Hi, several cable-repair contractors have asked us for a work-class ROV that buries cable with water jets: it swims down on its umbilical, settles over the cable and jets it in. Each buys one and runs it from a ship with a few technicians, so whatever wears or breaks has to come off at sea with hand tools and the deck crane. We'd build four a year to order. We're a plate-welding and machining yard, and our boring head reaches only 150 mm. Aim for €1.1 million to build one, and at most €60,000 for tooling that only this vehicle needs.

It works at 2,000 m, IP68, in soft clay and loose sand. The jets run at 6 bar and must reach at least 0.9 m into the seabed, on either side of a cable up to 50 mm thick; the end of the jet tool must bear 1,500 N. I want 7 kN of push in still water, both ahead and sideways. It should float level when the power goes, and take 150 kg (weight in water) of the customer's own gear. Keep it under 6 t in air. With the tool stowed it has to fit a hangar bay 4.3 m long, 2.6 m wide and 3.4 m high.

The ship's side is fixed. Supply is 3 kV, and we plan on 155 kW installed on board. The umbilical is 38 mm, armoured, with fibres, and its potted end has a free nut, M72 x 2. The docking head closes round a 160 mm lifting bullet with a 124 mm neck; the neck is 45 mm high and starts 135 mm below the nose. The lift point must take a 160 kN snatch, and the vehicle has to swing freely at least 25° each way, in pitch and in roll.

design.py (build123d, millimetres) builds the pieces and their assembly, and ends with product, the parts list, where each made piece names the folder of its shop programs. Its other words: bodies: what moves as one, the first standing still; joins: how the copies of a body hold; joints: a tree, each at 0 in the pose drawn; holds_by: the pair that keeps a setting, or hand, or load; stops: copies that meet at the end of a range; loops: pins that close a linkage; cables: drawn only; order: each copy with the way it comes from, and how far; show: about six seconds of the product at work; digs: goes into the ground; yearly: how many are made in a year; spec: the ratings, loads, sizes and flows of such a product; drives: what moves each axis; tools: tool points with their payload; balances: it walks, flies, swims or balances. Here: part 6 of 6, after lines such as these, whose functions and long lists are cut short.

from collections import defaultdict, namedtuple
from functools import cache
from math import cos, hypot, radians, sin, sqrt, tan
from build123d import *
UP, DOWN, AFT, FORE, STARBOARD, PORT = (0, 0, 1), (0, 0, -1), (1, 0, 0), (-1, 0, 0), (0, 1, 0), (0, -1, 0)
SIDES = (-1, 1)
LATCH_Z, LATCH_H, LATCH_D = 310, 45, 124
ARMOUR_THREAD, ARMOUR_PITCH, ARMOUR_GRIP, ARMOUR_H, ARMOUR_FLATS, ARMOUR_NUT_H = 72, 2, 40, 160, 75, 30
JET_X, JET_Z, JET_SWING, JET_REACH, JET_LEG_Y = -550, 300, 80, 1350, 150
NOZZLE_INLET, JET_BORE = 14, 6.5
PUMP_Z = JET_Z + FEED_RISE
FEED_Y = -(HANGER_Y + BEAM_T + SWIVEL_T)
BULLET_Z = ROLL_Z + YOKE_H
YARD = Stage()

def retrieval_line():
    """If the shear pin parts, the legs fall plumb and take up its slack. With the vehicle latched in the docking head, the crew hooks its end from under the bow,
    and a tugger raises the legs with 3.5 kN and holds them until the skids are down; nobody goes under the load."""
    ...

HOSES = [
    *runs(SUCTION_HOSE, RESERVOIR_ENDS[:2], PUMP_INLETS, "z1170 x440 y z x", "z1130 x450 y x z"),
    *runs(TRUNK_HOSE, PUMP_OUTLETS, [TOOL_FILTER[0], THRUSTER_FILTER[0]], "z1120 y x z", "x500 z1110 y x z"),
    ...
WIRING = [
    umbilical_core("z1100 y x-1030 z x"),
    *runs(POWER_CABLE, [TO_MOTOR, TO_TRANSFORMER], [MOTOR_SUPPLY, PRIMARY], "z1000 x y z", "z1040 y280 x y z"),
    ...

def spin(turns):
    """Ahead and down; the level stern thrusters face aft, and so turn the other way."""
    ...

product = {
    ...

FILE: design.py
    # Rails
    #   3000 V three-phase, 37 A: ship's breaker and contactor, umbilical, termination box, power motor.
    #   3000 V single-phase, 1.7 A: ship's fuse and contactor, umbilical, termination box, transformer.
    #   230 V, 5 A, floating, and fused at 10 A in both legs at the transformer: to the pod's power supply, and to the insulation monitor that watches it against earth.
    #   24 V, 42 A: power supply to the controller board, which feeds the junction box (20 A, fused at 25) and the valve packs with the monitor (10 A, fused at 15).
    #     Inside the pod, the packs and the junction box these feeds have a core of 1.5 mm2 to each power pin.
    #   Earth: a core of each power cable, to the motor's and transformer's own terminals and to bare studs on the termination box's base and wall, the frame, and the pod's chassis and cap.
    # Loads
    #   Thrusters: one valve each in the port and starboard packs, on two coil outputs of that pack's driver board; hoses A, B and drain.
    #   Water pump and cylinder: two valves of the tool pack, on its driver board (two more are spares, plugged).
    #   Driver boards and monitor: 24 V and an RS-485 bus of their own in one cable from the pod, linked from one to the next.
    #   Monitor: a cable to each oil pump (pressure and its setting), water pump (pressure), reservoir (level, temperature), compensator (level),
    #   power motor (winding temperature, water) and to the cylinder's transducer.
    #   Lamps, cameras, sonar, flasher, Doppler log, altimeter, pan and tilt (own drivers, brakes and encoders): cables from the junction box, each on its own fuse
    #   of the outlet board; the upper bow lamps are linked from the lower ones, the jet lamps from the stern lamps, and tilt and its camera from pan.
    #   That board is a hub: each outlet with data has its own RS-485 driver, which bears 60 V.
    #   Gyro, depth sensor, leak probe and the insulation monitor's contact: inputs of the controller board. Video, sonar data and telemetry: multiplexer, fibre, termination box, umbilical.
    # Stop
    #   The stop button and the 3000 V lines' insulation monitor are on the ship, and open both contactors; so do water in the pod, an earth fault on the 230 V, and
    #   two seconds without telemetry. Low oil, heat or water in the motor opens the motor's. If telemetry fails, the controller at once drops the valve rail's relay:
    #   the valves spring to centre, and the cylinder's load-holding valve shuts.
    "cables": [*HOSES, *WIRING, retrieval_line()],
    "order": YARD.steps,
    "show": [
        {"move": {"lift pitch": 20, "lift roll": -15, "pan": 60, **spin(2)}, "seconds": 1.2, "steady": True},
        {"move": {"lift pitch": -10, "lift roll": 10, "pan": -45, "tilt": -35, **spin(4)}, "seconds": 1.2, "steady": True},
        {"move": {"jet legs": JET_SWING, "water pump": 1440, "lift pitch": 0, "lift roll": 0, "pan": 0, **spin(7)}, "seconds": 1.8, "steady": True},
        {"move": {"water pump": 2160, "tilt": 0, **spin(8)}, "seconds": 0.7, "steady": True},
        {"move": {"jet legs": 0, "water pump": 2880, **spin(10)}, "seconds": 1.3, "steady": True},
    ],
    "spec": {
        "grams": 5100000,
        "volts": 3000,
        "watts": 155000,
        "ip": 68,
        "mates": [["Bullet-1", f"M{ARMOUR_THREAD}x{ARMOUR_PITCH}"]],
        "loads": [{"on": "Bullet-1", "newtons": 160000, "way": UP, "at": (0, 0, BULLET_Z + LATCH_Z + LATCH_H)},
                  {"on": "Leg tip-1", "newtons": 1500, "way": DOWN}, {"in": "Jet manifold-1", "bar": 6}, {"in": "Valve manifold-1", "bar": 250}],
        "flows": [{"of": "water", "bar": 6, "in": (JET_X, FEED_Y - 30, PUMP_Z), "out": (JET_X + JET_REACH - 4, s * JET_LEG_Y, JET_Z), "bore": JET_BORE - 0.5} for s in SIDES],
    },
}
